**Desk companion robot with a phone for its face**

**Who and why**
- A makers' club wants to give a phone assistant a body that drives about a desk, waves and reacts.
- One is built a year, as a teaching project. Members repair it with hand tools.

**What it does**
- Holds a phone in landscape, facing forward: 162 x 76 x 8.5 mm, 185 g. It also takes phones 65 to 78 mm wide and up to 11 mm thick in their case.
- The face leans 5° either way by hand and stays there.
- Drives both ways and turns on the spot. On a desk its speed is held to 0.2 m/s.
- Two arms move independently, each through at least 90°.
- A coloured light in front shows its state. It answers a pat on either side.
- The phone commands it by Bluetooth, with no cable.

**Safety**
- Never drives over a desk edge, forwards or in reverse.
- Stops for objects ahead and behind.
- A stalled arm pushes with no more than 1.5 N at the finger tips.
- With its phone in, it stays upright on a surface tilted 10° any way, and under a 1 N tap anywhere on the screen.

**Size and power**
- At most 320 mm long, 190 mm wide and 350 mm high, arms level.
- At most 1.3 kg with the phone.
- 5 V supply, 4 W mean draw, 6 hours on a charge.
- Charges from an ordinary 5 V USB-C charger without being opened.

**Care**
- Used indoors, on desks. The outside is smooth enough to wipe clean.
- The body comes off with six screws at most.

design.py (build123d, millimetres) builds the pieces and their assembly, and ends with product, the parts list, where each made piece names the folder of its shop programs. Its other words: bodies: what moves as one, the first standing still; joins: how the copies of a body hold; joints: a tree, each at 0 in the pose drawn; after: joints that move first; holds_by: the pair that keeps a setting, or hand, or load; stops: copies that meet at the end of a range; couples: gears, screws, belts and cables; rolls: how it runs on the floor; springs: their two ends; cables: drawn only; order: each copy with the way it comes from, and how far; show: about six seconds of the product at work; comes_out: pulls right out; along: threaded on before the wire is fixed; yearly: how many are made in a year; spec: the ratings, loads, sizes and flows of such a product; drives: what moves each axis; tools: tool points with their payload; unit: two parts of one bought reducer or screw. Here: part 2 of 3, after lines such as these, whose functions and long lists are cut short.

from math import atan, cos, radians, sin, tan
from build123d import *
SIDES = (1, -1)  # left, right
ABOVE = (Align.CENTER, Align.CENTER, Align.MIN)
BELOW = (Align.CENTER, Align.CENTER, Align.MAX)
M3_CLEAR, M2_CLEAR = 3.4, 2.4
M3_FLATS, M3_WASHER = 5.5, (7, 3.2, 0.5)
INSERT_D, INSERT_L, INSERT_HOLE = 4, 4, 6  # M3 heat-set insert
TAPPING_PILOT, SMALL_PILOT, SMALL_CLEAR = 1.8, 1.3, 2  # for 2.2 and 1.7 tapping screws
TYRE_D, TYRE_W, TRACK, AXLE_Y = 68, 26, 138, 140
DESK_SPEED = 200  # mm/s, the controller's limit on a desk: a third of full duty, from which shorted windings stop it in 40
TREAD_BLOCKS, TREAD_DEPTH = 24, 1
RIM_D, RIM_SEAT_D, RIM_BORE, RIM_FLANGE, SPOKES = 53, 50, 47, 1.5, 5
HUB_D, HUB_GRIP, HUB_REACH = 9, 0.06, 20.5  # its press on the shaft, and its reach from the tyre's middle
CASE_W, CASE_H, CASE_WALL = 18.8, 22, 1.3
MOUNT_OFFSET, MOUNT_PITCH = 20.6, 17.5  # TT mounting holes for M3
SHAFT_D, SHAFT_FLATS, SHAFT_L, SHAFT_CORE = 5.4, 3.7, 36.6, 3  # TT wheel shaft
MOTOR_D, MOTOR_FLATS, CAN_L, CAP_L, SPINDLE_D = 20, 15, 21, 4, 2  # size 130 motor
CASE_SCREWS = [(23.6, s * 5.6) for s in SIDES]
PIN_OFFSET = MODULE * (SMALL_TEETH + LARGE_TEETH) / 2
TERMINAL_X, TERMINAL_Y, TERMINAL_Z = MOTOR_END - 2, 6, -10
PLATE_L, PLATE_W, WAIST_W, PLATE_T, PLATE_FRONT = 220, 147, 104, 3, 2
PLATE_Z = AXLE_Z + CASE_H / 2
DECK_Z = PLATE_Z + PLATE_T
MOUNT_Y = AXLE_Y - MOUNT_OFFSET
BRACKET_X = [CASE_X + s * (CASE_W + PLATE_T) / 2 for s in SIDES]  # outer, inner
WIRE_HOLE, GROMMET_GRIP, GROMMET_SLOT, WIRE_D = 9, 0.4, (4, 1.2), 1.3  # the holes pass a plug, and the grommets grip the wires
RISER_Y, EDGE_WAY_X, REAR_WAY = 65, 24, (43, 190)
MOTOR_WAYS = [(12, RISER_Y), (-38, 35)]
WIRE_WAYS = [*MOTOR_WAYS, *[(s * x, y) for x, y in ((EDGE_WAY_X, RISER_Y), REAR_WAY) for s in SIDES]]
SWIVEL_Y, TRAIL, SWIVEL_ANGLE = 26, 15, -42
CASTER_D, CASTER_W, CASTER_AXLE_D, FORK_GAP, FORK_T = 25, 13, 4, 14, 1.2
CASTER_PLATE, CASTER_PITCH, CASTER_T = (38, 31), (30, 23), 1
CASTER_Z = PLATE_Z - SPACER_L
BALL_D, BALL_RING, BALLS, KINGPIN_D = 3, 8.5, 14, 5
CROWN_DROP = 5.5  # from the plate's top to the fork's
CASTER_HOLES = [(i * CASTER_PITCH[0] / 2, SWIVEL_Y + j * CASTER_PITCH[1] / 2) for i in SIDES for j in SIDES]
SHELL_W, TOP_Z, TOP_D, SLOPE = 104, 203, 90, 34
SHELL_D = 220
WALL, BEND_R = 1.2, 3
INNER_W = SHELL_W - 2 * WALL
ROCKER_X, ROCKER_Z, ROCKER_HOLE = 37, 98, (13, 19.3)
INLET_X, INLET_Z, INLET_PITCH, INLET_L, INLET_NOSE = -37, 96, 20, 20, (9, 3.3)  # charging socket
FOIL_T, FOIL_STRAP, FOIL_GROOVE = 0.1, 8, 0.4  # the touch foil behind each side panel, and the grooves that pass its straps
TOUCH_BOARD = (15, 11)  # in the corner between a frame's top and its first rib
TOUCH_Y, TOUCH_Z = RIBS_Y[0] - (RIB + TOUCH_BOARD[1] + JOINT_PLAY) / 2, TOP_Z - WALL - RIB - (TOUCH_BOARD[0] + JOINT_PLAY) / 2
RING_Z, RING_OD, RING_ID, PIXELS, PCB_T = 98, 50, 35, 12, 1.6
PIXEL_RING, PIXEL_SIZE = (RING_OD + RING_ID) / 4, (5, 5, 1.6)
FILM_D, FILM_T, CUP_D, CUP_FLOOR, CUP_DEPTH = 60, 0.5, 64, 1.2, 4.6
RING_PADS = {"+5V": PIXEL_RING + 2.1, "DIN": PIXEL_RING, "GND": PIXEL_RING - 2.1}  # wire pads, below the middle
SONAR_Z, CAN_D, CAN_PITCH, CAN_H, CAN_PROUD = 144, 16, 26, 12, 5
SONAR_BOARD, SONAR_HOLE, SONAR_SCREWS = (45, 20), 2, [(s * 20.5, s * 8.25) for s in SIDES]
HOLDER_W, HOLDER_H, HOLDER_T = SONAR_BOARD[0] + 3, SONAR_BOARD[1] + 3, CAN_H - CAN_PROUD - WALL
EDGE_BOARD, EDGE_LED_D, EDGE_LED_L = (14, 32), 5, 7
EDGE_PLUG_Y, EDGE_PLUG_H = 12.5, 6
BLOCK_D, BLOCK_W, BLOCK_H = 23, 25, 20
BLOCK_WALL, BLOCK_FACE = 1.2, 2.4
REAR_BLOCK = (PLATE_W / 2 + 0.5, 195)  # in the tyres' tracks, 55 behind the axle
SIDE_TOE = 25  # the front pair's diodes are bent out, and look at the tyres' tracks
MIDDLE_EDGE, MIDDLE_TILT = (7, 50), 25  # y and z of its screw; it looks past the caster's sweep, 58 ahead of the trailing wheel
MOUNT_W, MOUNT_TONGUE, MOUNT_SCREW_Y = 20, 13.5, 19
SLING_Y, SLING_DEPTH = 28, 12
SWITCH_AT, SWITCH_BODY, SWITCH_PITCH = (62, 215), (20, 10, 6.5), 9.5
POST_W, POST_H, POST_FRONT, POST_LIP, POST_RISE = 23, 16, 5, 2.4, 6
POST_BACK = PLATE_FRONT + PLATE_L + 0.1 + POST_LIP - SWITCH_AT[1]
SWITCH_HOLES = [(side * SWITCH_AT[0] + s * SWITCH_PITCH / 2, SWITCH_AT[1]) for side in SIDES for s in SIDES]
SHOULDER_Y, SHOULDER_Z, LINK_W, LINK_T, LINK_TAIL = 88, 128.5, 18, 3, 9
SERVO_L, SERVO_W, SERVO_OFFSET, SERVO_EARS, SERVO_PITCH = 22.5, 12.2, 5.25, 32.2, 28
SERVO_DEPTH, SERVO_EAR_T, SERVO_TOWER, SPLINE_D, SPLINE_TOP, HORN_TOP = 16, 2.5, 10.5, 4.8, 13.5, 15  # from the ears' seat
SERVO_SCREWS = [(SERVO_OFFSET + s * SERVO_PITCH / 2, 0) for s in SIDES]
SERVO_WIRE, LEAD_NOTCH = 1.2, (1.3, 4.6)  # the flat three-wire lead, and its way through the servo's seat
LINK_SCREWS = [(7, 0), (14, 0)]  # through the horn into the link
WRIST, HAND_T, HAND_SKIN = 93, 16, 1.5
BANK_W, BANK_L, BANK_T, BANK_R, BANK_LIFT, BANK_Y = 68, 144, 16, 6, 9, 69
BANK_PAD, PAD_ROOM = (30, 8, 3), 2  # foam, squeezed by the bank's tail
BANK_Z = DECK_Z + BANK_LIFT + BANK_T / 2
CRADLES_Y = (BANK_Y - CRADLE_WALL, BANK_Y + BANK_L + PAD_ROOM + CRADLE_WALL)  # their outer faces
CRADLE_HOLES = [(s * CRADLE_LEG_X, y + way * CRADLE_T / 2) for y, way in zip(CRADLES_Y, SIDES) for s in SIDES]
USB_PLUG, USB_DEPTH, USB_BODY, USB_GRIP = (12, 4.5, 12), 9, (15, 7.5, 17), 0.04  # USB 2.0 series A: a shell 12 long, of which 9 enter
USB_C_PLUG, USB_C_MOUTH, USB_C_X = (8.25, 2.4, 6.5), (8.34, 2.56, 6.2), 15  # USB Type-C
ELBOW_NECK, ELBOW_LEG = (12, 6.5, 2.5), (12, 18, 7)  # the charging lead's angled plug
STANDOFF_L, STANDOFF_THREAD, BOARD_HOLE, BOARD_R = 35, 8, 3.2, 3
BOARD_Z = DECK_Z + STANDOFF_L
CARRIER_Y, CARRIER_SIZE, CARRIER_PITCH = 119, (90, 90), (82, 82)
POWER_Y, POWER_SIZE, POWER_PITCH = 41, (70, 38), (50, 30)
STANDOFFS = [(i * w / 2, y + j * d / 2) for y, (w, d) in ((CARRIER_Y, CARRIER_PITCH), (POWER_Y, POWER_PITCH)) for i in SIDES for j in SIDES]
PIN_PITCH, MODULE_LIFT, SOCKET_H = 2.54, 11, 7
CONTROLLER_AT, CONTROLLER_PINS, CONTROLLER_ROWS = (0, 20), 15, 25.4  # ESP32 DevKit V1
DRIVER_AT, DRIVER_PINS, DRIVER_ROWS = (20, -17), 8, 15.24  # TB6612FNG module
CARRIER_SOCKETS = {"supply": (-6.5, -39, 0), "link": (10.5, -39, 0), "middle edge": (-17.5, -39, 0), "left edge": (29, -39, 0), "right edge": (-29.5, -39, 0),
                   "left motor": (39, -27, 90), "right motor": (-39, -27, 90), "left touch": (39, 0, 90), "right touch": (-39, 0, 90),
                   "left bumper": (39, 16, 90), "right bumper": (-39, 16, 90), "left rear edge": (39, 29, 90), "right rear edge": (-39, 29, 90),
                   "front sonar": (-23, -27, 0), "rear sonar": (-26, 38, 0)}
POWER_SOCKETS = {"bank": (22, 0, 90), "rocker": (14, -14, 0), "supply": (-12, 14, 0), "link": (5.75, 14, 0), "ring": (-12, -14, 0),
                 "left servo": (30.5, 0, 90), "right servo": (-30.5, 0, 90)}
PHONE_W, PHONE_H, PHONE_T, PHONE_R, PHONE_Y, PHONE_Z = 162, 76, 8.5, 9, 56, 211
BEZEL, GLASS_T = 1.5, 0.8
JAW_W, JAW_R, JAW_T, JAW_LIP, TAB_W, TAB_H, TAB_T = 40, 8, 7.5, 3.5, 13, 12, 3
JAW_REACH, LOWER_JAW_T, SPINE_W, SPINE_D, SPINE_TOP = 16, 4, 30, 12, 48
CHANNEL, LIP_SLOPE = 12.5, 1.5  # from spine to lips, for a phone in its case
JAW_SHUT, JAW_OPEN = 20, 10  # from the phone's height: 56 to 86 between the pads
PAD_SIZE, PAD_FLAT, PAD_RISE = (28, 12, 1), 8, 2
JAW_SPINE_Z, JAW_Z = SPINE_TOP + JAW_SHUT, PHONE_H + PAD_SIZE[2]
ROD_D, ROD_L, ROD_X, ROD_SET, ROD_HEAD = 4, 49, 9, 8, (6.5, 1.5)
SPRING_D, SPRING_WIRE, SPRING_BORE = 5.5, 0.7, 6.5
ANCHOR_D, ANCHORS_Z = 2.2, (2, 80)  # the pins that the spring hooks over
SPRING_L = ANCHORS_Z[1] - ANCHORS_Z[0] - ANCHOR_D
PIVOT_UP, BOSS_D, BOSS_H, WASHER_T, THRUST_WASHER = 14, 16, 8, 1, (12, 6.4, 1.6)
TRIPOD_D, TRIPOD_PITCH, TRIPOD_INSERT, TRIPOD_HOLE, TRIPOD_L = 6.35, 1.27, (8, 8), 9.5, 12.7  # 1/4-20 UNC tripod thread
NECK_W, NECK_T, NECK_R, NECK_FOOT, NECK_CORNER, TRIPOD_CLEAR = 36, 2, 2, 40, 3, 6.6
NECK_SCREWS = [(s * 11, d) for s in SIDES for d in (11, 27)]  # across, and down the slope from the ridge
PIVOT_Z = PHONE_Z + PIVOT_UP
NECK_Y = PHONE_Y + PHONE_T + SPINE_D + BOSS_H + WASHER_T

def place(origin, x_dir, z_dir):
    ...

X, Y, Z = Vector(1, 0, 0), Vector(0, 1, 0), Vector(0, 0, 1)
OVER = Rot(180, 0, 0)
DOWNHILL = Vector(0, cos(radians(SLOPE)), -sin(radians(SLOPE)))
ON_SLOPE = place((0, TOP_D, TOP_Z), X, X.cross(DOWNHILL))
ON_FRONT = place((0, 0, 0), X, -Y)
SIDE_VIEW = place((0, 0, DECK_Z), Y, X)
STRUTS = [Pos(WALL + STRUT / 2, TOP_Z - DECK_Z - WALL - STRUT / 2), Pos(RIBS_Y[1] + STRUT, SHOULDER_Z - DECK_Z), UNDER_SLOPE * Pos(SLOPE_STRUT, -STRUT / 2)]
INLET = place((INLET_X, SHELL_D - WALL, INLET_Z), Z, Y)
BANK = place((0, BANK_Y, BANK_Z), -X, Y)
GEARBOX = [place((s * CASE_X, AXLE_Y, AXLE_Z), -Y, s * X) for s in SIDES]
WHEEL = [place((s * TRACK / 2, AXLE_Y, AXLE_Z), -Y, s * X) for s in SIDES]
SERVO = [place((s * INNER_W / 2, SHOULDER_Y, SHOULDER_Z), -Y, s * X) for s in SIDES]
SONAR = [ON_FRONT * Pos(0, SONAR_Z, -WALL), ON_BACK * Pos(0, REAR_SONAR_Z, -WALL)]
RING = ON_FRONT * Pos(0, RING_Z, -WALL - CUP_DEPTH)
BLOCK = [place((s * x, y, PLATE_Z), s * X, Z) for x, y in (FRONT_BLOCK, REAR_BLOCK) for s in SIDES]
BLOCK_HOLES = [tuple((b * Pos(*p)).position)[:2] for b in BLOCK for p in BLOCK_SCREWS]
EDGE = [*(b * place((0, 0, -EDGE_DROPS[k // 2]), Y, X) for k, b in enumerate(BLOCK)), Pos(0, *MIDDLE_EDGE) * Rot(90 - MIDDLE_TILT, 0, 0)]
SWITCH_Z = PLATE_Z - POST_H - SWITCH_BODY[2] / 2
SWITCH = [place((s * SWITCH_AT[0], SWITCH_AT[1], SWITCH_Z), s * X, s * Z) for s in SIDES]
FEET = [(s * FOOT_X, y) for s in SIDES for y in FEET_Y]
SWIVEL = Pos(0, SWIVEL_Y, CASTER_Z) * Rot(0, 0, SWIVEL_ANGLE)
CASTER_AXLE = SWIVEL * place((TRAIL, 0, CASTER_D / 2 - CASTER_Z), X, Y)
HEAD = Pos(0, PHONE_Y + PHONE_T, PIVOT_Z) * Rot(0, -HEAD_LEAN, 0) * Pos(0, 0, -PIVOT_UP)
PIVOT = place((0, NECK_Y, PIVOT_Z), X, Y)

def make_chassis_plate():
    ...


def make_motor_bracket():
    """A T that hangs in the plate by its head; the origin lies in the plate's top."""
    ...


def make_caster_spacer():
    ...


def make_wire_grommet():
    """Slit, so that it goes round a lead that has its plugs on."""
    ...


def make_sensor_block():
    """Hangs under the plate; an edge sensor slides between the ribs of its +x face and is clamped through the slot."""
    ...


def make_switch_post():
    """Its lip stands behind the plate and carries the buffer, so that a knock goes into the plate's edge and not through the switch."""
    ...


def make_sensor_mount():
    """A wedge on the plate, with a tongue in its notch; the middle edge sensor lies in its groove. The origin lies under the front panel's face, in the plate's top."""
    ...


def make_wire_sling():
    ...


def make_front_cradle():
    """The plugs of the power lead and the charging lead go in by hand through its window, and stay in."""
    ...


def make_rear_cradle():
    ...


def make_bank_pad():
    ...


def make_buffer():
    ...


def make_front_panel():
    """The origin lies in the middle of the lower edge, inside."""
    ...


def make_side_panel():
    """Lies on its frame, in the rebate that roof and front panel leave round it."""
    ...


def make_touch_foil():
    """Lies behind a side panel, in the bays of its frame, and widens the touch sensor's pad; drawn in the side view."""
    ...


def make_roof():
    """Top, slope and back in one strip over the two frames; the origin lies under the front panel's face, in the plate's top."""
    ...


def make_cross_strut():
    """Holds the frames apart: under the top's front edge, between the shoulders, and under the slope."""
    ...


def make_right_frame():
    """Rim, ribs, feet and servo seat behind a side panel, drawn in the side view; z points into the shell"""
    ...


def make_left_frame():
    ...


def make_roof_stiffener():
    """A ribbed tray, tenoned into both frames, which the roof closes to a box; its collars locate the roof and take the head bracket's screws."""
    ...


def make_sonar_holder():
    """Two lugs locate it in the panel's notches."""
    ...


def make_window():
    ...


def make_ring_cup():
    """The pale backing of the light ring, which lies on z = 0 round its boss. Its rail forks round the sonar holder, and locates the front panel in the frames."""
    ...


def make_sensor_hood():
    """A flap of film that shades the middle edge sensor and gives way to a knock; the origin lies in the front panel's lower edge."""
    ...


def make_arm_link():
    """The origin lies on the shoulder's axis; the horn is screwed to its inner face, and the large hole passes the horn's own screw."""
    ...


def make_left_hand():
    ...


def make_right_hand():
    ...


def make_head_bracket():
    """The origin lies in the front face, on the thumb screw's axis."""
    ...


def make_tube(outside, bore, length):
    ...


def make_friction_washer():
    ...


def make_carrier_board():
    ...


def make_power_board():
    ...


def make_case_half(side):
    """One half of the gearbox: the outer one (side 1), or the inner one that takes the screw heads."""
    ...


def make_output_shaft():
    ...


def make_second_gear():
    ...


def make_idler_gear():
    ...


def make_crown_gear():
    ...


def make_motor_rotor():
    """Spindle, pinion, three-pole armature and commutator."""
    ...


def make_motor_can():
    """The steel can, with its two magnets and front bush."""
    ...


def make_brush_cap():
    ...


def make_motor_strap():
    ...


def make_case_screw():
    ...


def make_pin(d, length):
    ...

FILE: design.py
# ---------------------------------------------------------------- bought: wheel and caster

def make_rim():
    """z points out of the robot, from the tyre's middle."""
    w = TYRE_W / 2
    with BuildPart() as rim:
        with BuildSketch(Plane.XZ):
            Polygon((RIM_BORE / 2, -w), (RIM_D / 2, -w), (RIM_D / 2, RIM_FLANGE - w), (RIM_SEAT_D / 2, RIM_FLANGE - w), (RIM_SEAT_D / 2, w - RIM_FLANGE), (RIM_D / 2, w - RIM_FLANGE),
                    (RIM_D / 2, w), (RIM_BORE / 2, w), (RIM_BORE / 2, w - 2), (RIM_BORE / 2 - 3, w - 3), (RIM_BORE / 2 - 3, w - 5), (RIM_BORE / 2, w - 5), align=None)
        revolve(axis=Axis.Z)
        with BuildSketch(Plane.XY.offset(w - 5)):  # the star of spokes
            Circle(10)
            with PolarLocations(0, SPOKES):
                Polygon((6, -6), (RIM_BORE / 2 - 1, -2), (RIM_BORE / 2 - 1, 2), (6, 6), align=None)
        extrude(amount=2.5)
        with BuildSketch(Plane.XY.offset(w - 5)):  # ribs behind them
            with PolarLocations(0, SPOKES):
                Rectangle(RIM_BORE / 2 + 0.5, 1.2, align=(Align.MIN, Align.CENTER))
        extrude(amount=-9)
        with Locations((0, 0, -HUB_REACH)):
            Cylinder(HUB_D / 2, HUB_REACH + w - 4, align=ABOVE)
        with BuildSketch(Plane.XY.offset(w - 2.5)):
            Circle(7.5)
            Circle(4, mode=Mode.SUBTRACT)
        extrude(amount=-1.2, mode=Mode.SUBTRACT)
        with BuildSketch(Plane.XY.offset(-HUB_REACH)):  # socket for the TT shaft
            Circle(SHAFT_D / 2 - HUB_GRIP / 2)
            Rectangle(SHAFT_D, SHAFT_FLATS - HUB_GRIP, mode=Mode.INTERSECT)
        extrude(amount=9, mode=Mode.SUBTRACT)
    return rim.part


def make_tyre():
    r, w = TYRE_D / 2, TYRE_W / 2
    with BuildPart() as tyre:
        with BuildSketch(Plane.XZ) as section:
            Polygon((RIM_D / 2, -w), (r, -w), (r, w), (RIM_D / 2, w), (RIM_D / 2, w - RIM_FLANGE), (RIM_SEAT_D / 2, w - RIM_FLANGE),
                    (RIM_SEAT_D / 2, RIM_FLANGE - w), (RIM_D / 2, RIM_FLANGE - w), align=None)
            fillet(section.vertices().group_by(Axis.X)[-1], 5)
            with Locations((RIM_SEAT_D / 2, 0)):  # hollow
                RectangleRounded(TYRE_D - RIM_SEAT_D - 6, TYRE_W - 7, 3, mode=Mode.SUBTRACT)
            with Locations(*[(r, k * 6) for k in (-1, 0, 1)]):
                Rectangle(2 * TREAD_DEPTH, 1.2, mode=Mode.SUBTRACT)
        revolve(axis=Axis.Z)
        with BuildSketch(*[Plane(Rot(0, 0, k * 360 / TREAD_BLOCKS) * Plane.YZ.offset(r - TREAD_DEPTH - 0.3).location) for k in range(TREAD_BLOCKS)]):
            for s in SIDES:  # a chevron on the crown, and a notch in each shoulder
                with Locations((s * 1.5, s * 3)):
                    Rectangle(1.6, 6.6, rotation=s * 28)
                with Locations((-s * 1.5, s * 10)):
                    Rectangle(1.6, 8)
        extrude(amount=3, mode=Mode.SUBTRACT)
    return tyre.part


def make_caster_plate():
    """With its ball race and kingpin; the origin lies in its top."""
    race = BALL_D / 2 - CROWN_DROP
    with BuildPart() as plate:
        with BuildSketch():
            RectangleRounded(*CASTER_PLATE, 4)
            with GridLocations(*CASTER_PITCH, 2, 2):
                Circle(M3_CLEAR / 2, mode=Mode.SUBTRACT)
        extrude(amount=-CASTER_T)
        Cylinder(BALL_RING + 3, -race, align=BELOW)
        with Locations((0, 0, race)):
            Torus(BALL_RING, BALL_D / 2, mode=Mode.SUBTRACT)
        Cylinder(KINGPIN_D / 2, CROWN_DROP + FORK_T + 0.1, align=BELOW)
        with Locations((0, 0, -CROWN_DROP - FORK_T - 0.1)):
            Cylinder(4.5, 1.2, align=BELOW)
    return plate.part


def make_caster_fork():
    """With its riveted axle; x runs along the trail, from the origin of the plate."""
    axle = CASTER_D / 2 - CASTER_Z
    with BuildPart() as fork:
        with BuildSketch(Plane.XZ):
            Polygon((-9, -CROWN_DROP), (-9, -CROWN_DROP - 3), (TRAIL - 3, axle - 2.6), (TRAIL + 4, axle), (TRAIL + 2, -CROWN_DROP), align=None)
            with Locations((TRAIL, axle)):
                Circle(4)
        extrude(amount=FORK_GAP / 2 + FORK_T, both=True)
        with Locations((0, 0, -CROWN_DROP - FORK_T)):
            Box(4 * TRAIL, FORK_GAP, CASTER_Z, align=BELOW, mode=Mode.SUBTRACT)
        with Locations((0, 0, -CROWN_DROP)):
            Cylinder(BALL_RING + 3, FORK_T, align=BELOW)
        Hole(KINGPIN_D / 2 + 0.05)
        with Locations(place((TRAIL, 0, axle), X, Y)):
            Cylinder(CASTER_AXLE_D / 2, FORK_GAP + 2 * FORK_T)
            with Locations(*[(0, 0, s * (FORK_GAP / 2 + FORK_T + 0.5)) for s in SIDES]):
                Cylinder(3.3, 1)
                Cylinder(1.3, 1, mode=Mode.SUBTRACT)
    return fork.part


def make_caster_wheel():
    with BuildPart() as wheel:
        Cylinder(CASTER_D / 2, CASTER_W)
        fillet(wheel.edges().filter_by(GeomType.CIRCLE), 3)
        with BuildSketch(*[Plane.XY.offset(s * CASTER_W / 2) for s in SIDES]):
            Circle(CASTER_D / 2 - 3.5)
            Circle(4, mode=Mode.SUBTRACT)
        extrude(amount=1.5, both=True, mode=Mode.SUBTRACT)
        Hole(CASTER_AXLE_D / 2 + 0.1)
    return wheel.part


def make_ball():
    with BuildPart() as ball:
        Sphere(BALL_D / 2)
    return ball.part


# ---------------------------------------------------------------- bought: phone clamp

def jaw_outline():
    with BuildSketch() as outline:
        with Locations((0, -JAW_REACH)):
            Rectangle(JAW_W, JAW_REACH + SPINE_D, align=(Align.CENTER, Align.MIN))
        fillet(outline.vertices().group_by(Axis.Y)[0], JAW_R)
        fillet(outline.vertices().group_by(Axis.Y)[-1], 5)
    return outline.sketch


def jaw_lip(z, way):
    """Stands up or down from a jaw's face at z; its slope leads the phone onto the pad."""
    with BuildPart() as lip:
        extrude(Pos(0, 0, z) * jaw_outline(), amount=way * JAW_LIP)
        with BuildSketch(Plane.YZ):
            Polygon((-CHANNEL, z), (SPINE_D, z), (SPINE_D, z + way * JAW_LIP), (-CHANNEL - LIP_SLOPE, z + way * JAW_LIP), align=None)
        extrude(amount=JAW_W, both=True, mode=Mode.SUBTRACT)
    return lip.part


def spine_outline():
    with BuildSketch() as outline:
        RectangleRounded(SPINE_W, SPINE_D, 2, align=(Align.CENTER, Align.MIN))
    return outline.sketch


def make_clamp_body():
    """The origin lies under the middle of the phone's back, as for the jaw."""
    seat = -PAD_SIZE[2]
    floor = seat - LOWER_JAW_T
    with BuildPart() as body:
        extrude(Pos(0, 0, floor) * jaw_outline(), amount=LOWER_JAW_T)
        fillet(body.edges().group_by(Axis.Z)[0], 1.5)
        add(jaw_lip(seat, 1))
        extrude(Pos(0, 0, seat) * spine_outline(), amount=SPINE_TOP - seat)
        with Locations(place((0, SPINE_D, PIVOT_UP), X, Y)):
            Cylinder(BOSS_D / 2, BOSS_H, align=ABOVE)
            with Locations((0, 0, BOSS_H)):
                Hole(TRIPOD_INSERT[0] / 2, TRIPOD_HOLE)
        with Locations(*[Pos(s * ROD_X, SPINE_D / 2, floor) * OVER for s in SIDES]):  # the rods' heads stop on the counterbores' ends
            CounterBoreHole(ROD_D / 2 + 0.15, 4, JAW_SPINE_Z - ROD_L + JAW_OPEN - floor)
        with Locations((0, SPINE_D / 2, SPINE_TOP)):
            Hole(SPRING_BORE / 2)
        with Locations(place((0, 0, ANCHORS_Z[0]), X, Y)):
            Cylinder(ANCHOR_D / 2, SPINE_D, align=ABOVE)
    return body.part


def make_clamp_jaw():
    top = JAW_Z + JAW_T
    with BuildPart() as jaw:
        extrude(Pos(0, 0, JAW_Z) * jaw_outline(), amount=JAW_T)
        fillet(jaw.edges().group_by(Axis.Z)[-1], 3.5)
        add(jaw_lip(JAW_Z, -1))
        extrude(Pos(0, 0, JAW_SPINE_Z) * spine_outline(), amount=JAW_Z - JAW_SPINE_Z)
        face = Plane.XZ.offset(JAW_REACH - 4)
        with BuildSketch(face) as tab:
            with Locations((0, top)):
                Rectangle(TAB_W, TAB_H, align=(Align.CENTER, Align.MIN))
            fillet(tab.vertices().group_by(Axis.Y)[-1], TAB_W / 2 - 0.5)
        extrude(amount=-TAB_T)
        with BuildSketch(face):  # finger ribs
            with Locations(*[(0, top + 1.5 + 2 * k) for k in range(4)]):
                SlotOverall(TAB_W - 3, 1)
        extrude(amount=0.5)
        with Locations(*[Pos(s * ROD_X, SPINE_D / 2, JAW_SPINE_Z) * OVER for s in SIDES]):
            Hole(ROD_D / 2, ROD_SET)
        with Locations((0, SPINE_D / 2, JAW_SPINE_Z)):
            Cylinder(SPRING_BORE / 2, ANCHORS_Z[1] + 2.5 - JAW_SPINE_Z, align=ABOVE, mode=Mode.SUBTRACT)
        with Locations(place((0, 0, ANCHORS_Z[1]), X, Y)):
            Cylinder(ANCHOR_D / 2, SPINE_D - 1, align=ABOVE)
    return jaw.part


def make_jaw_pad():
    """Its soft ramp pushes a phone of any thickness back against the spine; the origin lies in its face, at the spine."""
    width, depth, thickness = PAD_SIZE
    with BuildPart() as pad:
        with BuildSketch(Plane.YZ):
            Polygon((0, -thickness), (0, 0), (-PAD_FLAT, 0), (-depth, PAD_RISE), (-depth, -thickness), align=None)
        extrude(amount=width / 2, both=True)
    return pad.part


def make_guide_rod():
    with BuildPart() as rod:
        Cylinder(ROD_D / 2, ROD_L + ROD_SET, align=ABOVE)
        Cylinder(ROD_HEAD[0] / 2, ROD_HEAD[1], align=BELOW)
    return rod.part


def make_clamp_spring():
    return make_tube(SPRING_D, SPRING_D - 2 * SPRING_WIRE, SPRING_L)


# ---------------------------------------------------------------- bought: servo, sensors, modules, bank and phone

def make_servo_case():
    """z runs along the output, from the ears' seat."""
    with BuildPart() as case:
        with Locations((SERVO_OFFSET, 0, -SERVO_DEPTH)):
            Box(SERVO_L, SERVO_W, SERVO_DEPTH + SERVO_TOWER - 4, align=ABOVE)
        with Locations((SERVO_OFFSET, 0)):
            Box(SERVO_EARS, SERVO_W, SERVO_EAR_T, align=ABOVE)
        with BuildSketch():
            Circle(5.9)
            SlotCenterPoint((3.2, 0), (6.4, 0), 5.5)
        extrude(amount=SERVO_TOWER)
        with Locations(*SERVO_SCREWS):
            Hole(SMALL_CLEAR / 2)
        with Locations((0, 0, SERVO_TOWER)):
            Hole(SPLINE_D / 2 + 0.05, 6)
    return case.part


def make_servo_output():
    with BuildPart() as output:
        with Locations((0, 0, SPLINE_TOP)):
            Cylinder(SPLINE_D / 2, SPLINE_TOP - SERVO_TOWER + 5.9, align=BELOW)
            Hole(1, 5)
    return output.part


def make_servo_horn():
    with BuildPart() as horn:
        with BuildSketch(Plane.XY.offset(HORN_TOP)):
            Polygon((0, -3.5), (15, -2), (15, 2), (0, 3.5), align=None)
            with Locations((15, 0)):
                Circle(2)
        extrude(amount=SPLINE_TOP - HORN_TOP)
        with Locations((0, 0, HORN_TOP)):
            Cylinder(3.5, HORN_TOP - SERVO_TOWER - 0.4, align=BELOW)
        Cylinder(SPLINE_D / 2, SPLINE_TOP, align=ABOVE, mode=Mode.SUBTRACT)
        Hole(1.1)
        with Locations(*LINK_SCREWS):
            Hole(SMALL_CLEAR / 2)
    return horn.part


def make_sonar_board():
    """The cans stand on z = 0."""
    with BuildPart() as board:
        Box(*SONAR_BOARD, PCB_T, align=BELOW)
        with BuildSketch():
            with Locations((0, 6.5)):
                SlotOverall(10, 4)
        extrude(amount=3.5)
        with Locations((0, 0, -PCB_T)):
            with Locations((-13, 1), (0, 3), (13, 1)):
                Box(4, 9, 1.6, align=BELOW)
            with Locations((0, -7.5)):
                Box(10.2, 2.5, 8, align=BELOW)
        with Locations(*SONAR_SCREWS):
            Hole(SONAR_HOLE / 2)
    return board.part


def make_sonar_can():
    with BuildPart() as can:
        Cylinder(CAN_D / 2, CAN_H, align=ABOVE)
        fillet(can.edges().group_by(Axis.Z)[-1], 0.6)
        with Locations((0, 0, CAN_H)):
            Hole(CAN_D / 2 - 1.6, CAN_H - 1)
    return can.part


def make_transducer():
    with BuildPart() as transducer:
        with BuildSketch(Plane.XZ):
            Polygon((0, 1), (CAN_D / 2 - 1.6, 1), (CAN_D / 2 - 1.6, CAN_H - 1.5), (3.5, CAN_H - 1.5), (0.8, CAN_H - 3), (0, CAN_H - 2.5), align=None)
        revolve(axis=Axis.Z)
    return transducer.part


def make_light_ring():
    with BuildPart() as ring:
        add(make_tube(RING_OD, RING_ID, PCB_T))
        with Locations((0, 0, PCB_T)):  # capacitors between the pixels
            with PolarLocations(PIXEL_RING, PIXELS):
                Box(1.6, 0.8, 0.8, align=ABOVE)
    return ring.part


def make_pixel():
    with BuildPart() as pixel:
        Box(*PIXEL_SIZE, align=ABOVE)
        with Locations((0, 0, PIXEL_SIZE[2])):
            Hole(2, 0.2)
    return pixel.part


def make_edge_sensor(toe=0):
    """The origin lies in the back of the board, at its screw; the two diodes look along -y, or are bent by toe toward +z."""
    end = EDGE_BOARD[1] / 2
    with BuildPart() as sensor:
        Box(*EDGE_BOARD, PCB_T, align=ABOVE)
        with Locations((0, 0, PCB_T)):
            with Locations((0, -9)):
                Box(5, 4, 1.6, align=ABOVE)  # comparator
            with Locations((3, 6.5)):
                Box(6.5, 6, 4.5, align=ABOVE)  # trimmer
        with Locations(*[Pos(s * 3.2, 1 - end, PCB_T / 2) * Rot(90 - toe, 0, 0) for s in SIDES]):
            Cylinder(EDGE_LED_D / 2, EDGE_LED_L + 1, align=ABOVE)
        fillet(sensor.edges().filter_by(GeomType.CIRCLE).sort_by(lambda e: e.arc_center.Y)[:2], 2)
        Hole(1.6)
    return sensor.part


def make_sensor_socket():
    with BuildPart() as socket:
        with Locations((0, EDGE_PLUG_Y, PCB_T)):
            Box(8, 4.5, EDGE_PLUG_H, align=ABOVE)
        fillet(socket.edges().filter_by(Axis.Z), 0.6)
    return socket.part


def make_roller_switch():
    """The origin lies between its holes; the lever lies on the +y side."""
    length, depth, thickness = SWITCH_BODY
    with BuildPart() as switch:
        with Locations((0, 2.5)):
            Box(length, depth, thickness)
        with Locations((-2, depth - 2.5)):
            Box(2, 4.2, 3)  # plunger
        with Locations(*[(k * 8, -4) for k in (-1, 0, 1)]):
            Box(0.5, 4, 3)  # solder tags
        with GridLocations(SWITCH_PITCH, 1, 2, 1):
            Hole(M2_CLEAR / 2)
    return switch.part


def make_roller_lever():
    root = SWITCH_BODY[1] - 2.5
    with BuildPart() as lever:
        with BuildSketch():
            Polygon((-8.5, root), (-8, root), (-8, root + 1.5), (14, root + 4.6), (14, root + 5.1), (-8.5, root + 1.95), align=None)
            with Locations((14.5, root + 6)):
                Circle(2.4)
        extrude(amount=2, both=True)
    return lever.part


def make_touch_sensor():
    with BuildPart() as sensor:
        Box(*TOUCH_BOARD, 1, align=ABOVE)
        with Locations((0, 0, 1)):
            Box(3, 3, 1.2, align=ABOVE)
            with Locations((5.8, 0)):
                Box(2.5, 7.6, 6, align=ABOVE)
    return sensor.part


def make_module(size, rows, pins, parts):
    """A plug-in board on two rows of sockets, which stand on z = 0; parts: x, y and the three sizes of what it carries."""
    with BuildPart() as module:
        with GridLocations(rows, 1, 2, 1):
            Box(PIN_PITCH, pins * PIN_PITCH, MODULE_LIFT, align=ABOVE)
        with Locations((0, 0, MODULE_LIFT)):
            Box(*size, PCB_T, align=ABOVE)
        for x, y, *sizes in parts:
            with Locations((x, y, MODULE_LIFT + PCB_T)):
                Box(*sizes, align=ABOVE)
    return module.part


def make_controller():
    return make_module((28, 52), CONTROLLER_ROWS, CONTROLLER_PINS, [(0, 13, 18, 25.5, 0.8), (0, 9.5, 16, 17.5, 3.1), (0, -23.5, 7.5, 5.5, 2.6), (0, -13, 5, 5, 1), (-8, -22, 3, 4, 2), (8, -22, 3, 4, 2)])


def make_motor_driver():
    return make_module((20, 20.4), DRIVER_ROWS, DRIVER_PINS, [(0, -2, 5.6, 8, 1.3), (0, 6.5, 3.2, 1.6, 1.6)])


def make_power_bank():
    """z runs from its socket end to its tail."""
    with BuildPart() as bank:
        with BuildSketch():
            RectangleRounded(BANK_W, BANK_T, BANK_R)
        extrude(amount=BANK_L)
        fillet(bank.edges().filter_by(Plane.XY), 1)
        with BuildSketch():  # a USB-C socket for charging, and two USB-A with the grip of their springs as a light press
            with Locations((0, 0), (-19, 0)):
                Rectangle(USB_PLUG[0] - USB_GRIP, USB_PLUG[1] - USB_GRIP)
            with Locations((USB_C_X, 0)):
                SlotOverall(USB_C_PLUG[0] - USB_GRIP, USB_C_PLUG[1] - USB_GRIP)
        extrude(amount=USB_DEPTH, mode=Mode.SUBTRACT)
    return bank.part


def make_usb_plug():
    with BuildPart() as plug:
        Box(*USB_BODY, align=BELOW)
        fillet(plug.edges().filter_by(Axis.Z), 2)
        Box(*USB_PLUG, align=ABOVE)
    return plug.part


def make_charge_plug():
    """Its lead leaves upward, along y."""
    with BuildPart() as plug:
        Box(*ELBOW_NECK, align=BELOW)
        with Locations((0, -ELBOW_NECK[1] / 2, -ELBOW_NECK[2])):
            Box(*ELBOW_LEG, align=(Align.CENTER, Align.MIN, Align.MAX))
        fillet(plug.edges().filter_by(Axis.Z), 1.5)
        with BuildSketch():
            SlotOverall(*USB_C_PLUG[:2])
        extrude(amount=USB_C_PLUG[2])
    return plug.part


def make_charge_socket():
    """Its flange, with a nut moulded in at each end, lies behind the wall at z = 0; its mouth comes flush with the outside."""
    with BuildPart() as socket:
        with BuildSketch():
            SlotOverall(INLET_PITCH + 8, 9)
        extrude(amount=-INSERT_HOLE)
        with BuildSketch():
            RectangleRounded(13, 9, 2)
        extrude(amount=-INLET_L)
        with BuildSketch():
            SlotOverall(*INLET_NOSE)
        extrude(amount=WALL)
        with BuildSketch(Plane.XY.offset(WALL)):
            SlotOverall(*USB_C_MOUTH[:2])
        extrude(amount=-USB_C_MOUTH[2], mode=Mode.SUBTRACT)
        with GridLocations(INLET_PITCH, 1, 2, 1):
            Hole(1.5)
    return socket.part


def make_rocker_switch():
    with BuildPart() as switch:
        Box(19, 12.7, 11, align=BELOW)
        Box(21, 15, 2, align=ABOVE)
        with BuildSketch(Plane.XZ):
            Polygon((-8.3, 2), (8.3, 2), (8.3, 5), (0, 3.2), (-8.3, 3), align=None)
        extrude(amount=5, both=True)
        with GridLocations(7, 1, 2, 1):
            Box(0.8, 4.8, 17, align=BELOW)
    return switch.part


def make_phone():
    """The origin lies in the middle of its back; z points out of the screen."""
    with BuildPart() as phone:
        with BuildSketch():
            RectangleRounded(PHONE_W, PHONE_H, PHONE_R)
        extrude(amount=PHONE_T)
        fillet(phone.edges().group_by(Axis.Z)[0], 3)
        fillet(phone.edges().group_by(Axis.Z)[-1], 1.2)
        with BuildSketch(Plane.XY.offset(PHONE_T)):
            RectangleRounded(PHONE_W - 2 * BEZEL, PHONE_H - 2 * BEZEL, PHONE_R - BEZEL)
        extrude(amount=-GLASS_T, mode=Mode.SUBTRACT)
        with BuildSketch(Plane.XZ.offset(-PHONE_H / 2)):  # keys
            with Locations((-36, 5), (58, 5)):
                SlotOverall(11, 2)
        extrude(amount=-0.5)
        with BuildSketch(Plane.YZ.offset(PHONE_W / 2)):  # USB-C socket, speaker and microphone
            with Locations((0, 4.8)):
                SlotOverall(8.4, 2.6)
            with Locations(*[(y, 4.8) for y in (-10, 11, 14, 17, 20)]):
                Circle(0.7)
        extrude(amount=-6, mode=Mode.SUBTRACT)
        with BuildSketch():  # cameras
            with Locations((-57, 20)):
                RectangleRounded(32, 20, 5)
        extrude(amount=-1.5)
    return phone.part


def make_screen():
    with BuildPart() as glass:
        with BuildSketch(Plane.XY.offset(PHONE_T)):
            RectangleRounded(PHONE_W - 2 * BEZEL, PHONE_H - 2 * BEZEL, PHONE_R - BEZEL)
            with Locations((-72, -27)):  # front camera
                Circle(2, mode=Mode.SUBTRACT)
        extrude(amount=-GLASS_T)
    return glass.part


# ---------------------------------------------------------------- bought: fasteners

def make_screw(d, length, head_d, head_h, point=0.35):
    """Pan head with a cross recess."""
    with BuildPart() as screw:
        Cylinder(head_d / 2, head_h, align=ABOVE)
        fillet(screw.edges().group_by(Axis.Z)[-1], head_h / 2)
        with Locations((0, 0, head_h)):
            for angle in (0, 90):
                Box(d, d / 5, head_h / 2, rotation=(0, 0, angle), align=BELOW, mode=Mode.SUBTRACT)
        Cylinder(d / 2, length, align=BELOW)
        chamfer(screw.edges().group_by(Axis.Z)[0], point)
    return screw.part


def make_nut(collar=0):
    """M3; with a collar, a nylon-insert nut."""
    with BuildPart() as nut:
        with BuildSketch():
            RegularPolygon(M3_FLATS / 2, 6, major_radius=False)
        extrude(amount=2.4)
        Cylinder(2.6, 2.4 + collar, align=ABOVE)
        Hole(1.5)
    return nut.part


def make_insert(d, outside, length):
    with BuildPart() as insert:
        Cylinder(outside / 2, length, align=BELOW)
        Hole(d / 2)
    return insert.part


def make_standoff():
    with BuildPart() as standoff:
        with BuildSketch():
            RegularPolygon(2.75, 6, major_radius=False)
        extrude(amount=STANDOFF_L)
        with Locations(OVER, Pos(0, 0, STANDOFF_L)):
            Hole(1.5, STANDOFF_THREAD)
    return standoff.part


def make_thumb_screw():
    with BuildPart() as screw:
        with BuildSketch():
            Circle(10)
            with PolarLocations(11, 10):
                Circle(2, mode=Mode.SUBTRACT)
        extrude(amount=7)
        Cylinder(TRIPOD_D / 2, TRIPOD_L, align=BELOW)
        chamfer(screw.edges().group_by(Axis.Z)[0], 0.6)
    return screw.part


if __name__ == "__main__":
    m3x6, m3x8, m3x10, m3x18, m3x30 = (make_screw(3, length, 5.6, 2.4) for length in (6, 8, 10, 18, 30))
    tapping, long_tapping = (make_screw(2.2, length, 4.2, 1.8, 0.8) for length in (9.5, 13))
    short_tapping, small_tapping = (make_screw(1.7, length, 3.2, 1.4, 0.6) for length in (4.5, 6.5))
    m2x6, washer = make_screw(2, 6, 4, 1.6, 0.25), make_tube(*M3_WASHER)
    m3_nut, lock_nut, insert = make_nut(), make_nut(1.6), make_insert(3, INSERT_D, INSERT_L)
    bracket, spacer, block, post, standoff = make_motor_bracket(), make_caster_spacer(), make_sensor_block(), make_switch_post(), make_standoff()
    outer_case, inner_case, case_screw, gear_pin = make_case_half(1), make_case_half(-1), make_case_screw(), make_pin(SPINDLE_D, CASE_W - 1)
    shaft, second, idler, crown = make_output_shaft(), make_second_gear(), make_idler_gear(), make_crown_gear()
    rotor, motor_can, brush_cap, strap = make_motor_rotor(), make_motor_can(), make_brush_cap(), make_motor_strap()
    rim, tyre, ball = make_rim(), make_tyre(), make_ball()
    edge_sensor, sensor_socket, switch, lever, touch = make_edge_sensor(), make_sensor_socket(), make_roller_switch(), make_roller_lever(), make_touch_sensor()
    side_sensor, buffer, pixel = make_edge_sensor(SIDE_TOE), make_buffer(), make_pixel()
    side_panel, foil, strut, holder = make_side_panel(), make_touch_foil(), make_cross_strut(), make_sonar_holder()
    sonar, can, transducer = make_sonar_board(), make_sonar_can(), make_transducer()
    servo, output, horn, link = make_servo_case(), make_servo_output(), make_servo_horn(), make_arm_link()
    rod, pad, grommet = make_guide_rod(), make_jaw_pad(), make_wire_grommet()

    bolts = [g * Pos(MOUNT_OFFSET, s * MOUNT_PITCH / 2) for g in GEARBOX for s in SIDES]
    cans = [s * Pos(k * CAN_PITCH / 2, 0, -HOLDER_T) for s in SONAR for k in SIDES]
    phone = HEAD * place((0, 0, PHONE_H / 2), X, -Y)
    carrier = Pos(0, CARRIER_Y, BOARD_Z)
    hand_x = INNER_W / 2 + HORN_TOP + LINK_T + HAND_SKIN

    assembly = Compound(children=[
        Pos(0, 0, PLATE_Z) * make_chassis_plate(),  # Chassis plate-1
        *[place((s * x - PLATE_T / 2, MOUNT_Y, DECK_Z), Y, X) * bracket for s in SIDES for x in BRACKET_X],  # Motor bracket
        *[b * Pos(0, 0, CASE_W / 2 + PLATE_T) * m3x30 for b in bolts],  # Motor bolt
        *[b * Pos(0, 0, -CASE_W / 2 - PLATE_T) * OVER * lock_nut for b in bolts],  # Motor nut
        *[g * outer_case for g in GEARBOX],  # Outer gear case
        *[g * inner_case for g in GEARBOX],  # Inner gear case
        *[g * Pos(*p, 1.5 - CASE_W / 2) * OVER * case_screw for g in GEARBOX for p in CASE_SCREWS],  # Case screw
        *[g * Pos(PIN_OFFSET, 0, 0.5 - CASE_W / 2) * gear_pin for g in GEARBOX],  # Gear pin
        *[g * motor_can for g in GEARBOX],  # Motor can
        *[g * brush_cap for g in GEARBOX],  # Brush cap
        *[g * strap for g in GEARBOX],  # Motor strap
        *[g * rotor for g in GEARBOX],  # Motor rotor
        *[g * crown for g in GEARBOX],  # Crown gear
        *[g * idler for g in GEARBOX],  # Idler gear
        *[g * second for g in GEARBOX],  # Second gear
        *[g * shaft for g in GEARBOX],  # Output gear
        *[w * rim for w in WHEEL],  # Rim
        *[w * tyre for w in WHEEL],  # Tyre
        *[Pos(*p, CASTER_Z) * spacer for p in CASTER_HOLES],  # Caster spacer
        *[Pos(*p, DECK_Z) * washer for p in CASTER_HOLES],  # Caster washer
        *[Pos(*p, DECK_Z + M3_WASHER[2]) * m3x18 for p in CASTER_HOLES],  # Caster bolt
        *[Pos(*p, CASTER_Z - CASTER_T) * OVER * washer for p in CASTER_HOLES],  # Caster spring washer
        *[Pos(*p, CASTER_Z - CASTER_T - M3_WASHER[2]) * OVER * m3_nut for p in CASTER_HOLES],  # Caster nut
        Pos(0, SWIVEL_Y, CASTER_Z) * make_caster_plate(),  # Caster plate-1
        *[SWIVEL * Rot(0, 0, k * 360 / BALLS) * Pos(BALL_RING, 0, BALL_D / 2 - CROWN_DROP) * ball for k in range(BALLS)],  # Caster ball
        SWIVEL * make_caster_fork(),  # Caster fork-1
        CASTER_AXLE * make_caster_wheel(),  # Caster wheel-1
        *[b * block for b in BLOCK],  # Sensor block
        *[Pos(*p, PLATE_Z) * insert for p in BLOCK_HOLES],  # Block insert
        *[Pos(*p, DECK_Z) * m3x8 for p in BLOCK_HOLES],  # Block screw
        *[e * side_sensor for e in EDGE[:2]],  # Side edge sensor
        *[e * edge_sensor for e in EDGE[2:]],  # Edge sensor
        *[e * sensor_socket for e in EDGE],  # Sensor socket
        *[e * Pos(0, 0, PCB_T) * m3x10 for e in EDGE[:4]],  # Sensor screw
        *[e * Pos(0, 0, -BLOCK_FACE) * OVER * Rot(0, 0, 90) * lock_nut for e in EDGE[:4]],  # Sensor nut
        Pos(0, 0, DECK_Z) * make_sensor_mount(),  # Sensor mount-1
        *[at * insert for at in (EDGE[4], Pos(0, MOUNT_SCREW_Y, DECK_Z) * OVER)],  # Mount insert
        EDGE[4] * Pos(0, 0, PCB_T) * m3x6,  # Mount screw-1
        Pos(0, MOUNT_SCREW_Y, PLATE_Z) * OVER * m3x8,  # Mount bolt-1

        *[Pos(s * SWITCH_AT[0], SWITCH_AT[1], PLATE_Z - POST_H) * post for s in SIDES],  # Switch post
        *[place((s * SWITCH_AT[0], SWITCH_AT[1] + POST_BACK, PLATE_Z + PLATE_T / 2), X, Y) * buffer for s in SIDES],  # Buffer
        *[s * switch for s in SWITCH],  # Roller switch
        *[s * lever for s in SWITCH],  # Roller lever
        *[Pos(*p, DECK_Z) * tapping for p in SWITCH_HOLES],  # Post screw
        *[Pos(*p, SWITCH_Z - SWITCH_BODY[2] / 2) * OVER * long_tapping for p in SWITCH_HOLES],  # Switch screw
        place((-WAIST_W / 2, SLING_Y + SLING_DEPTH, PLATE_Z), X, -Y) * make_wire_sling(),  # Wire sling-1
        *[Pos(*p, PLATE_Z) * grommet for p in WIRE_WAYS],  # Wire grommet
        place((0, CRADLES_Y[0], DECK_Z), -X, Y) * make_front_cradle(),  # Front cradle-1
        place((0, CRADLES_Y[1], DECK_Z), X, -Y) * make_rear_cradle(),  # Rear cradle-1
        *[Pos(*p, DECK_Z) * OVER * insert for p in CRADLE_HOLES],  # Cradle insert
        *[Pos(*p, PLATE_Z) * OVER * m3x8 for p in CRADLE_HOLES],  # Cradle screw
        BANK * make_power_bank(),  # Power bank-1
        BANK * Pos(0, 0, BANK_L + PAD_ROOM - BANK_PAD[2]) * make_bank_pad(),  # Bank pad-1
        BANK * Pos(0, 0, USB_DEPTH - USB_PLUG[2]) * make_usb_plug(),  # USB plug-1
        BANK * Pos(USB_C_X, 0) * make_charge_plug(),  # Charge plug-1
        INLET * make_charge_socket(),  # Charge socket-1
        *[INLET * Pos(s * INLET_PITCH / 2, 0, WALL) * m3x6 for s in SIDES],  # Inlet screw
        *[Pos(*p, DECK_Z) * standoff for p in STANDOFFS],  # Standoff
        *[Pos(*p, PLATE_Z) * OVER * m3x10 for p in STANDOFFS],  # Standoff screw
        *[Pos(*p, BOARD_Z + PCB_T) * m3x8 for p in STANDOFFS],  # Board screw
        carrier * make_carrier_board(),  # Carrier board-1
        carrier * Pos(*CONTROLLER_AT, PCB_T) * make_controller(),  # Controller-1
        carrier * Pos(*DRIVER_AT, PCB_T) * make_motor_driver(),  # Motor driver-1
        Pos(0, POWER_Y, BOARD_Z) * make_power_board(),  # Power board-1
        ON_FRONT * Pos(0, DECK_Z, -WALL) * make_front_panel(),  # Front panel-1
        *[place((s * (SHELL_W - WALL) / 2 - WALL / 2, 0, DECK_Z), Y, X) * side_panel for s in SIDES],  # Side panel
        Pos(0, 0, DECK_Z) * make_roof(),  # Roof-1
        SIDE_VIEW * Pos(0, 0, INNER_W / 2) * make_left_frame(),  # Left frame-1
        SIDE_VIEW * Pos(0, 0, -INNER_W / 2) * make_right_frame(),  # Right frame-1
        *[SIDE_VIEW * at * strut for at in STRUTS],  # Cross strut
        *[Pos(*p, DECK_Z) * OVER * insert for p in FEET],  # Foot insert
        *[Pos(*p, PLATE_Z) * OVER * m3x8 for p in FEET],  # Foot screw
        ON_SLOPE * Pos(0, 0, -WALL) * Rot(0, 180, 0) * make_roof_stiffener(),  # Roof stiffener-1
        *[ON_SLOPE * Pos(*p) * insert for p in NECK_SCREWS],  # Roof insert
        RING * Pos(0, 0, CUP_DEPTH - FILM_T) * make_window(),  # Window-1
        RING * make_light_ring(),  # Light ring-1
        *[RING * Rot(0, 0, (k + 0.5) * 360 / PIXELS) * Pos(PIXEL_RING, 0, PCB_T) * pixel for k in range(PIXELS)],  # Ring pixel
        RING * make_ring_cup(),  # Ring cup-1
        place((0, 0, DECK_Z), Y, X) * make_sensor_hood(),  # Sensor hood-1
        *[s * holder for s in SONAR],  # Sonar holder
        *[s * Pos(0, 0, -HOLDER_T) * sonar for s in SONAR],  # Ultrasonic sensor
        *[c * can for c in cans],  # Sonar can
        *[c * transducer for c in cans],  # Transducer
        *[s * Pos(*p, -HOLDER_T - PCB_T) * OVER * small_tapping for s in SONAR for p in SONAR_SCREWS],  # Sonar screw
        *[place((s * (INNER_W - FOIL_T) / 2 - FOIL_T / 2, 0, DECK_Z), Y, X) * foil for s in SIDES],  # Touch foil
        *[place((s * (INNER_W / 2 - FOIL_T), TOUCH_Y, TOUCH_Z), -Z, -s * X) * touch for s in SIDES],  # Touch sensor
        place((ROCKER_X, SHELL_D, ROCKER_Z), Z, Y) * make_rocker_switch(),  # Rocker switch-1
        *[s * servo for s in SERVO],  # Servo
        *[s * output for s in SERVO],  # Servo output
        *[s * Pos(*p, SERVO_EAR_T) * small_tapping for s in SERVO for p in SERVO_SCREWS],  # Servo screw
        *[s * horn for s in SERVO],  # Servo horn
        *[s * Pos(0, 0, HORN_TOP) * m2x6 for s in SERVO],  # Horn screw
        *[s * Pos(0, 0, HORN_TOP) * link for s in SERVO],  # Arm link
        *[s * Pos(*p, SPLINE_TOP) * OVER * short_tapping for s in SERVO for p in LINK_SCREWS],  # Link screw
        place((hand_x, SHOULDER_Y - WRIST, SHOULDER_Z), -Y, -X) * make_left_hand(),  # Left hand-1
        place((HAND_T - hand_x, SHOULDER_Y - WRIST, SHOULDER_Z), -Y, -X) * make_right_hand(),  # Right hand-1
        Pos(0, NECK_Y, PIVOT_Z) * make_head_bracket(),  # Head bracket-1
        *[ON_SLOPE * Pos(*p, NECK_T) * m3x8 for p in NECK_SCREWS],  # Bracket screw
        PIVOT * Pos(0, 0, -WASHER_T) * make_friction_washer(),  # Friction washer-1
        PIVOT * Pos(0, 0, NECK_T) * make_tube(*THRUST_WASHER),  # Thrust washer-1
        PIVOT * Pos(0, 0, NECK_T + THRUST_WASHER[2]) * make_thumb_screw(),  # Thumb screw-1
        PIVOT * Pos(0, 0, -WASHER_T) * make_insert(TRIPOD_D, *TRIPOD_INSERT),  # Tripod insert-1
        HEAD * make_clamp_body(),  # Clamp body-1
        HEAD * make_clamp_jaw(),  # Clamp jaw-1
        *[at * pad for at in (HEAD, HEAD * Pos(0, 0, PHONE_H) * Rot(0, 180, 0))],  # Jaw pad
        *[HEAD * Pos(s * ROD_X, SPINE_D / 2, JAW_SPINE_Z - ROD_L) * rod for s in SIDES],  # Guide rod
        HEAD * Pos(0, SPINE_D / 2, ANCHORS_Z[0] + ANCHOR_D / 2) * make_clamp_spring(),  # Clamp spring-1
        phone * make_phone(),  # Phone-1
        phone * make_screen(),  # Screen-1
    ])

# ---------------------------------------------------------------- product

NAMES = ("left", "right")
UP, DOWN = (0, 0, 1), (0, 0, -1)
SHOW_RUN = 220
SHOW_TIME = 1.6 * SHOW_RUN / DESK_SPEED
SLOPE_FACE, MOUNT_FACE = X.cross(DOWNHILL), (-Y).rotate(Axis.X, -MIDDLE_TILT)
BLUE, YELLOW, BLACK, WHITE = "#0a1c96 plastic", "#f2c200 plastic", "#1c1c1e plastic", "#eeeae0 plastic"
GEAR_MOTOR = "TT gear motor 3-6 V 1.2 A stall, size 130 brushed motor with 100 nF suppressor and 48:1 gearbox"
WHEEL_UNIT = "TT wheel 68 x 26, rim with tyre"
CASTER = "swivel castor 25 mm, ball race, nylon wheel"
SERVO_UNIT = "SG90 micro servo 4.8-6 V 0.16 N m, with potentiometer"
SONAR_UNIT = "HC-SR04 ultrasonic sensor module 5 V"
EDGE_UNIT = "infrared reflective sensor module 3.3 V with LM393, trimmer and three-way keyed socket"
BUMPER = "KW12 roller lever limit switch, normally closed"
PHONE = "smartphone 6.5 inch"
CLAMP = "spring phone clamp 56-86 mm with 1/4-20 UNC socket in its back; tension spring 0.4 N/mm, 12 N at 76 mm"
RING_UNIT = "WS2812B LED ring light 50 x 35, 12 pixels, 5 V"


def copies(name, last, first=1):
    return [f"{name}-{k}" for k in range(first, last + 1)]


def made(name, material, finish, **more):
    return {name: {"folder": name.lower().replace(" ", "_"), "material": material, "finish": finish, **more}}


def bought(name, what, material, finish, grams, **more):
    return {name: {"bought": what, "material": material, "finish": finish, "grams": grams, **more}}


def standard(what, *names):
    return {name: {"bought": what} for name in names}


def thread(d, pitch, start, end, male=False, x=0):
    return {"male": male, "d": d, "pitch": pitch, "from": [x, 0, start], "to": [x, 0, end]}


def put(names, way, travel):
    return {"put": names if isinstance(names, list) else [names], "from": way, "travel": travel}


def gearbox(n):
    parts = ("Outer gear case", "Inner gear case", "Gear pin", "Motor can", "Brush cap", "Motor strap", "Motor rotor", "Crown gear", "Idler gear", "Second gear", "Output gear")
    return [f"{part}-{n}" for part in parts] + copies("Case screw", 2 * n, 2 * n - 1)


def hinge(name, at, axis, on="chassis", **more):
    return {"name": name, "type": "hinge", "on": on, "moves": name, "at": at, "axis": axis, **more}


def spot(location, *point):
    return (location * Pos(*point)).position


def lead(d, finish, *corners):
    """A cable on the chassis: straight between its corners, and bent round each."""
    points = [Vector(c) for c in corners]
    through = [["chassis", points[0], (points[1] - points[0]).normalized()]]
    for a, b, c in zip(points, points[1:], points[2:]):
        before, after = (b - a).normalized(), (c - b).normalized()
        back = 3.3 * d * tan(radians(before.get_angle(after) / 2))
        through += [["chassis", b - before * back, before], ["chassis", b + after * back, after]]
    return {"d": d, "finish": finish, "through": through + [["chassis", points[-1], (points[-1] - points[-2]).normalized()]]}


def drop(sockets, board_y, name, height, shift=0):
    """The last two corners of a cable that comes down from that height into a socket."""
    x, y, angle = sockets[name]
    at = Vector(x, board_y + y) + (X * shift).rotate(Axis.Z, angle)
    return at + Z * height, at + Z * (BOARD_Z + PCB_T + SOCKET_H)


def to_carrier(name, height, shift=0):
    return drop(CARRIER_SOCKETS, CARRIER_Y, name, height, shift)


def to_power(name, height, shift=0):
    return drop(POWER_SOCKETS, POWER_Y, name, height, shift)


def riser(x, y, z, height):
    return (x, y, z), (x, y, height)


def motor_wires(n):
    """Red and black from the tags, in a loop under the plate; the right pair lies in the sling.
    Red takes the same tag of both motors, the one whose plus drives the left wheel forward: the upper on the left, the lower on the right."""
    side, (x, y), wires = SIDES[n], MOTOR_WAYS[n], []
    for s, colour in ((side, "red rubber"), (-side, "black rubber")):
        tag = spot(GEARBOX[n], TERMINAL_X, -side * s * TERMINAL_Y, TERMINAL_Z)
        if side > 0:
            way = [(x - s, tag.Y, tag.Z), *riser(x - s, y, tag.Z, 104)]
        else:
            way = [(-22.5, tag.Y, tag.Z), (-22.5, 50, 39.5 + s), (-22.5, y, 39.5 + s), *riser(x + s, y, 38.5 + s, 104)]
        wires.append(lead(WIRE_D, colour, tag, *way, *to_carrier(f"{NAMES[n]} motor", 104, side * s * 1.25)))
    return wires


def servo_wires(n):
    """Ground, supply and pulses, one above the other."""
    outlet, wires = spot(SERVO[n], SERVO_OFFSET + SERVO_L / 2, 0, 3 - SERVO_DEPTH), []
    for k, colour in zip((1, 0, -1), ("brown rubber", "red rubber", "orange rubber")):
        start = outlet + Z * k * 1.3
        wires.append(lead(SERVO_WIRE, colour, start, (start.X, POWER_Y + 16, start.Z), *to_power(f"{NAMES[n]} servo", start.Z, -k * 2.5)))
    return wires


def side_cables(n):
    s, side = SIDES[n], NAMES[n]
    front, rear = (spot(EDGE[k], 0, EDGE_PLUG_Y, PCB_T + EDGE_PLUG_H / 2) for k in (n, n + 2))
    tag, (x, y) = spot(SWITCH[n], -8.25, -4, 0), REAR_WAY
    gap = (REAR_BLOCK[1] + BLOCK_W / 2 + SWITCH_AT[1] - POST_FRONT) / 2  # between sensor block and switch post
    touch = Vector(s * (INNER_W / 2 - FOIL_T - 7), TOUCH_Y, TOUCH_Z - 5.8)
    return [*motor_wires(n), *servo_wires(n),
            lead(WIRE_D, "black rubber", front + Y * 4, front + Y * 18, (front.X, front.Y + 18, 21), (s * EDGE_WAY_X, front.Y + 18, 21),
                 *riser(s * EDGE_WAY_X, RISER_Y, 33, 108), *to_carrier(f"{side} edge", 108)),
            lead(WIRE_D, "grey rubber", rear + Y * 4, *riser(rear.X, gap, rear.Z, 37), (s * (x + 1), gap, 37), *riser(s * (x + 1), y, 37, 106), *to_carrier(f"{side} rear edge", 106)),
            lead(WIRE_D, "black rubber", tag, (s * (x - 1), tag.Y, tag.Z), *riser(s * (x - 1), y, tag.Z, 111), *to_carrier(f"{side} bumper", 111)),
            lead(1.8, "grey rubber", touch, touch - X * s * 16, (s * 27, 100, 120), *to_carrier(f"{side} touch", 112))]


def body_cables():
    front, rear = (spot(s, 0, -7.5, -HOLDER_T - PCB_T - 8) for s in SONAR)
    middle = spot(EDGE[4], -4, EDGE_PLUG_Y, PCB_T + EDGE_PLUG_H / 2)
    plug, inlet = spot(BANK, 0, 0, USB_DEPTH - USB_PLUG[2] - USB_BODY[2]), spot(INLET, 0, 0, -INLET_L)
    elbow = spot(BANK, USB_C_X, ELBOW_LEG[1] - ELBOW_NECK[1] / 2, -ELBOW_NECK[2] - ELBOW_LEG[2] / 2)
    ring = [spot(RING, 0, -r, 0) for r in RING_PADS.values()]
    return [lead(3, "black rubber", plug, plug - Y * 14, *riser(18, 15, BANK_Z, 108), *to_power("bank", 108)),
            lead(3.5, "black rubber", *riser(*elbow, 116), (elbow.X, 172, 116), inlet - Y * 8, inlet),
            *[lead(1.5, "red rubber", (ROCKER_X, SHELL_D - 17, ROCKER_Z + s * 3.5), (ROCKER_X, 196, ROCKER_Z + s * 3.5), (20 + s, 175, 117), (20 + s, 60, 117), *to_power("rocker", 117, s * 1.25)) for s in SIDES],
            *[lead(1.5, colour, *to_power("supply", 103, s * 1.25)[::-1], *to_carrier("supply", 103, s * 1.25)) for s, colour in ((-1, "red rubber"), (1, "black rubber"))],
            lead(1.2, "grey rubber", *to_power("link", 101)[::-1], *to_carrier("link", 101)),
            *[lead(1.2, colour, pad, *riser(0, 17 - 2 * k, pad.Z, 100 + 2 * k), *to_power("ring", 100 + 2 * k, 2.5 * k - 2.5))
              for k, (pad, colour) in enumerate(zip(ring, ("red rubber", "green rubber", "black rubber")))],
            lead(1.8, "grey rubber", middle, (-20, middle.Y, middle.Z), (-20, 17, 106), (-20, RISER_Y + 3, 106), *to_carrier("middle edge", 106)),
            lead(2, "grey rubber", front, front + Y * 25, *to_carrier("front sonar", 120)),
            lead(2, "grey rubber", rear, rear - Y * 10, (-10, 180, 108), *to_carrier("rear sonar", 108))]


product = {
    "name": "Phone-face wheeled companion robot",
    "yearly": 1,
    "pieces": {
        **made("Chassis plate", "acrylic", "clear"),
        **made("Motor bracket", "acrylic", "clear"),
        **made("Caster spacer", "brass C360", "brass"),
        **made("Sensor block", "PETG", BLACK),
        **made("Switch post", "PETG", BLACK),
        **made("Buffer", "rubber", "black rubber"),
        **made("Wire sling", "ABS", WHITE),
        **made("Wire grommet", "rubber", "black rubber"),
        **made("Front cradle", "PETG", BLACK),
        **made("Rear cradle", "PETG", BLACK),
        **made("Bank pad", "foam", "black rubber"),
        **made("Front panel", "ABS", BLUE),
        **made("Side panel", "ABS", BLUE),
        **made("Touch foil", "aluminium", "aluminium"),
        **made("Roof", "ABS", BLUE),
        **made("Left frame", "PETG", BLACK),
        **made("Right frame", "PETG", BLACK),
        **made("Cross strut", "ABS", WHITE),
        **made("Roof stiffener", "ABS", WHITE),
        **made("Sonar holder", "ABS", BLACK),
        **made("Window", "PET", "clear"),
        **made("Ring cup", "ABS", "#b4b096 plastic"),
        **made("Sensor hood", "PET", BLUE, flexible=True),
        **made("Sensor mount", "ABS", BLACK),
        **made("Arm link", "ABS", "#3a3430 plastic"),
        **made("Left hand", "foam", "#2a2426 rubber"),
        **made("Right hand", "foam", "#2a2426 rubber"),
        **made("Head bracket", "aluminium 5052-H32", "aluminium"),
        **made("Friction washer", "rubber", "black rubber"),
        **made("Carrier board", "FR4", "green plastic"),
        **made("Power board", "FR4", "green plastic"),
        **bought("Light ring", RING_UNIT, "FR4", BLACK, 3),
        **bought("Ring pixel", RING_UNIT, "PA6", WHITE, 0.08),
        **bought("Clamp body", CLAMP, "ABS", BLACK, 18),
        **bought("Clamp jaw", CLAMP, "ABS", BLACK, 11),
        **bought("Jaw pad", CLAMP, "rubber", "black rubber", 0.4),
        **bought("Guide rod", CLAMP, "steel", "chrome", 6),
        **bought("Clamp spring", CLAMP, "spring steel", "steel", 2.5),
        **bought("Outer gear case", GEAR_MOTOR, "ABS", YELLOW, 3.1),
        **bought("Inner gear case", GEAR_MOTOR, "ABS", YELLOW, 3.1),
        **bought("Case screw", GEAR_MOTOR, "steel", "zinc steel", 0.35),
        **bought("Gear pin", GEAR_MOTOR, "steel", "steel", 0.45),
        **bought("Motor can", GEAR_MOTOR, "steel", "zinc steel", 9.5),
        **bought("Brush cap", GEAR_MOTOR, "PA6", BLACK, 1),
        **bought("Motor strap", GEAR_MOTOR, "PVC", "clear", 0.5),
        **bought("Motor rotor", GEAR_MOTOR, "steel", "copper", 6.5),
        **bought("Crown gear", GEAR_MOTOR, "acetal (POM)", WHITE, 0.55),
        **bought("Idler gear", GEAR_MOTOR, "acetal (POM)", WHITE, 1.5),
        **bought("Second gear", GEAR_MOTOR, "acetal (POM)", WHITE, 0.6),
        **bought("Output gear", GEAR_MOTOR, "acetal (POM)", WHITE, 1.6),
        **bought("Rim", WHEEL_UNIT, "ABS", YELLOW, 12),
        **bought("Tyre", WHEEL_UNIT, "rubber", "black rubber", 19),
        **bought("Caster plate", CASTER, "steel", "zinc steel", 11),
        **bought("Caster ball", CASTER, "steel", "steel", 0.11),
        **bought("Caster fork", CASTER, "steel", "zinc steel", 11),
        **bought("Caster wheel", CASTER, "PA6", "#f0e2cc plastic", 5),
        **bought("Servo", SERVO_UNIT, "PC", "#1a2458 plastic", 8.5),
        **bought("Servo output", SERVO_UNIT, "acetal (POM)", WHITE, 0.3, threads=[thread(2, 0.4, SPLINE_TOP, SPLINE_TOP - 5)]),
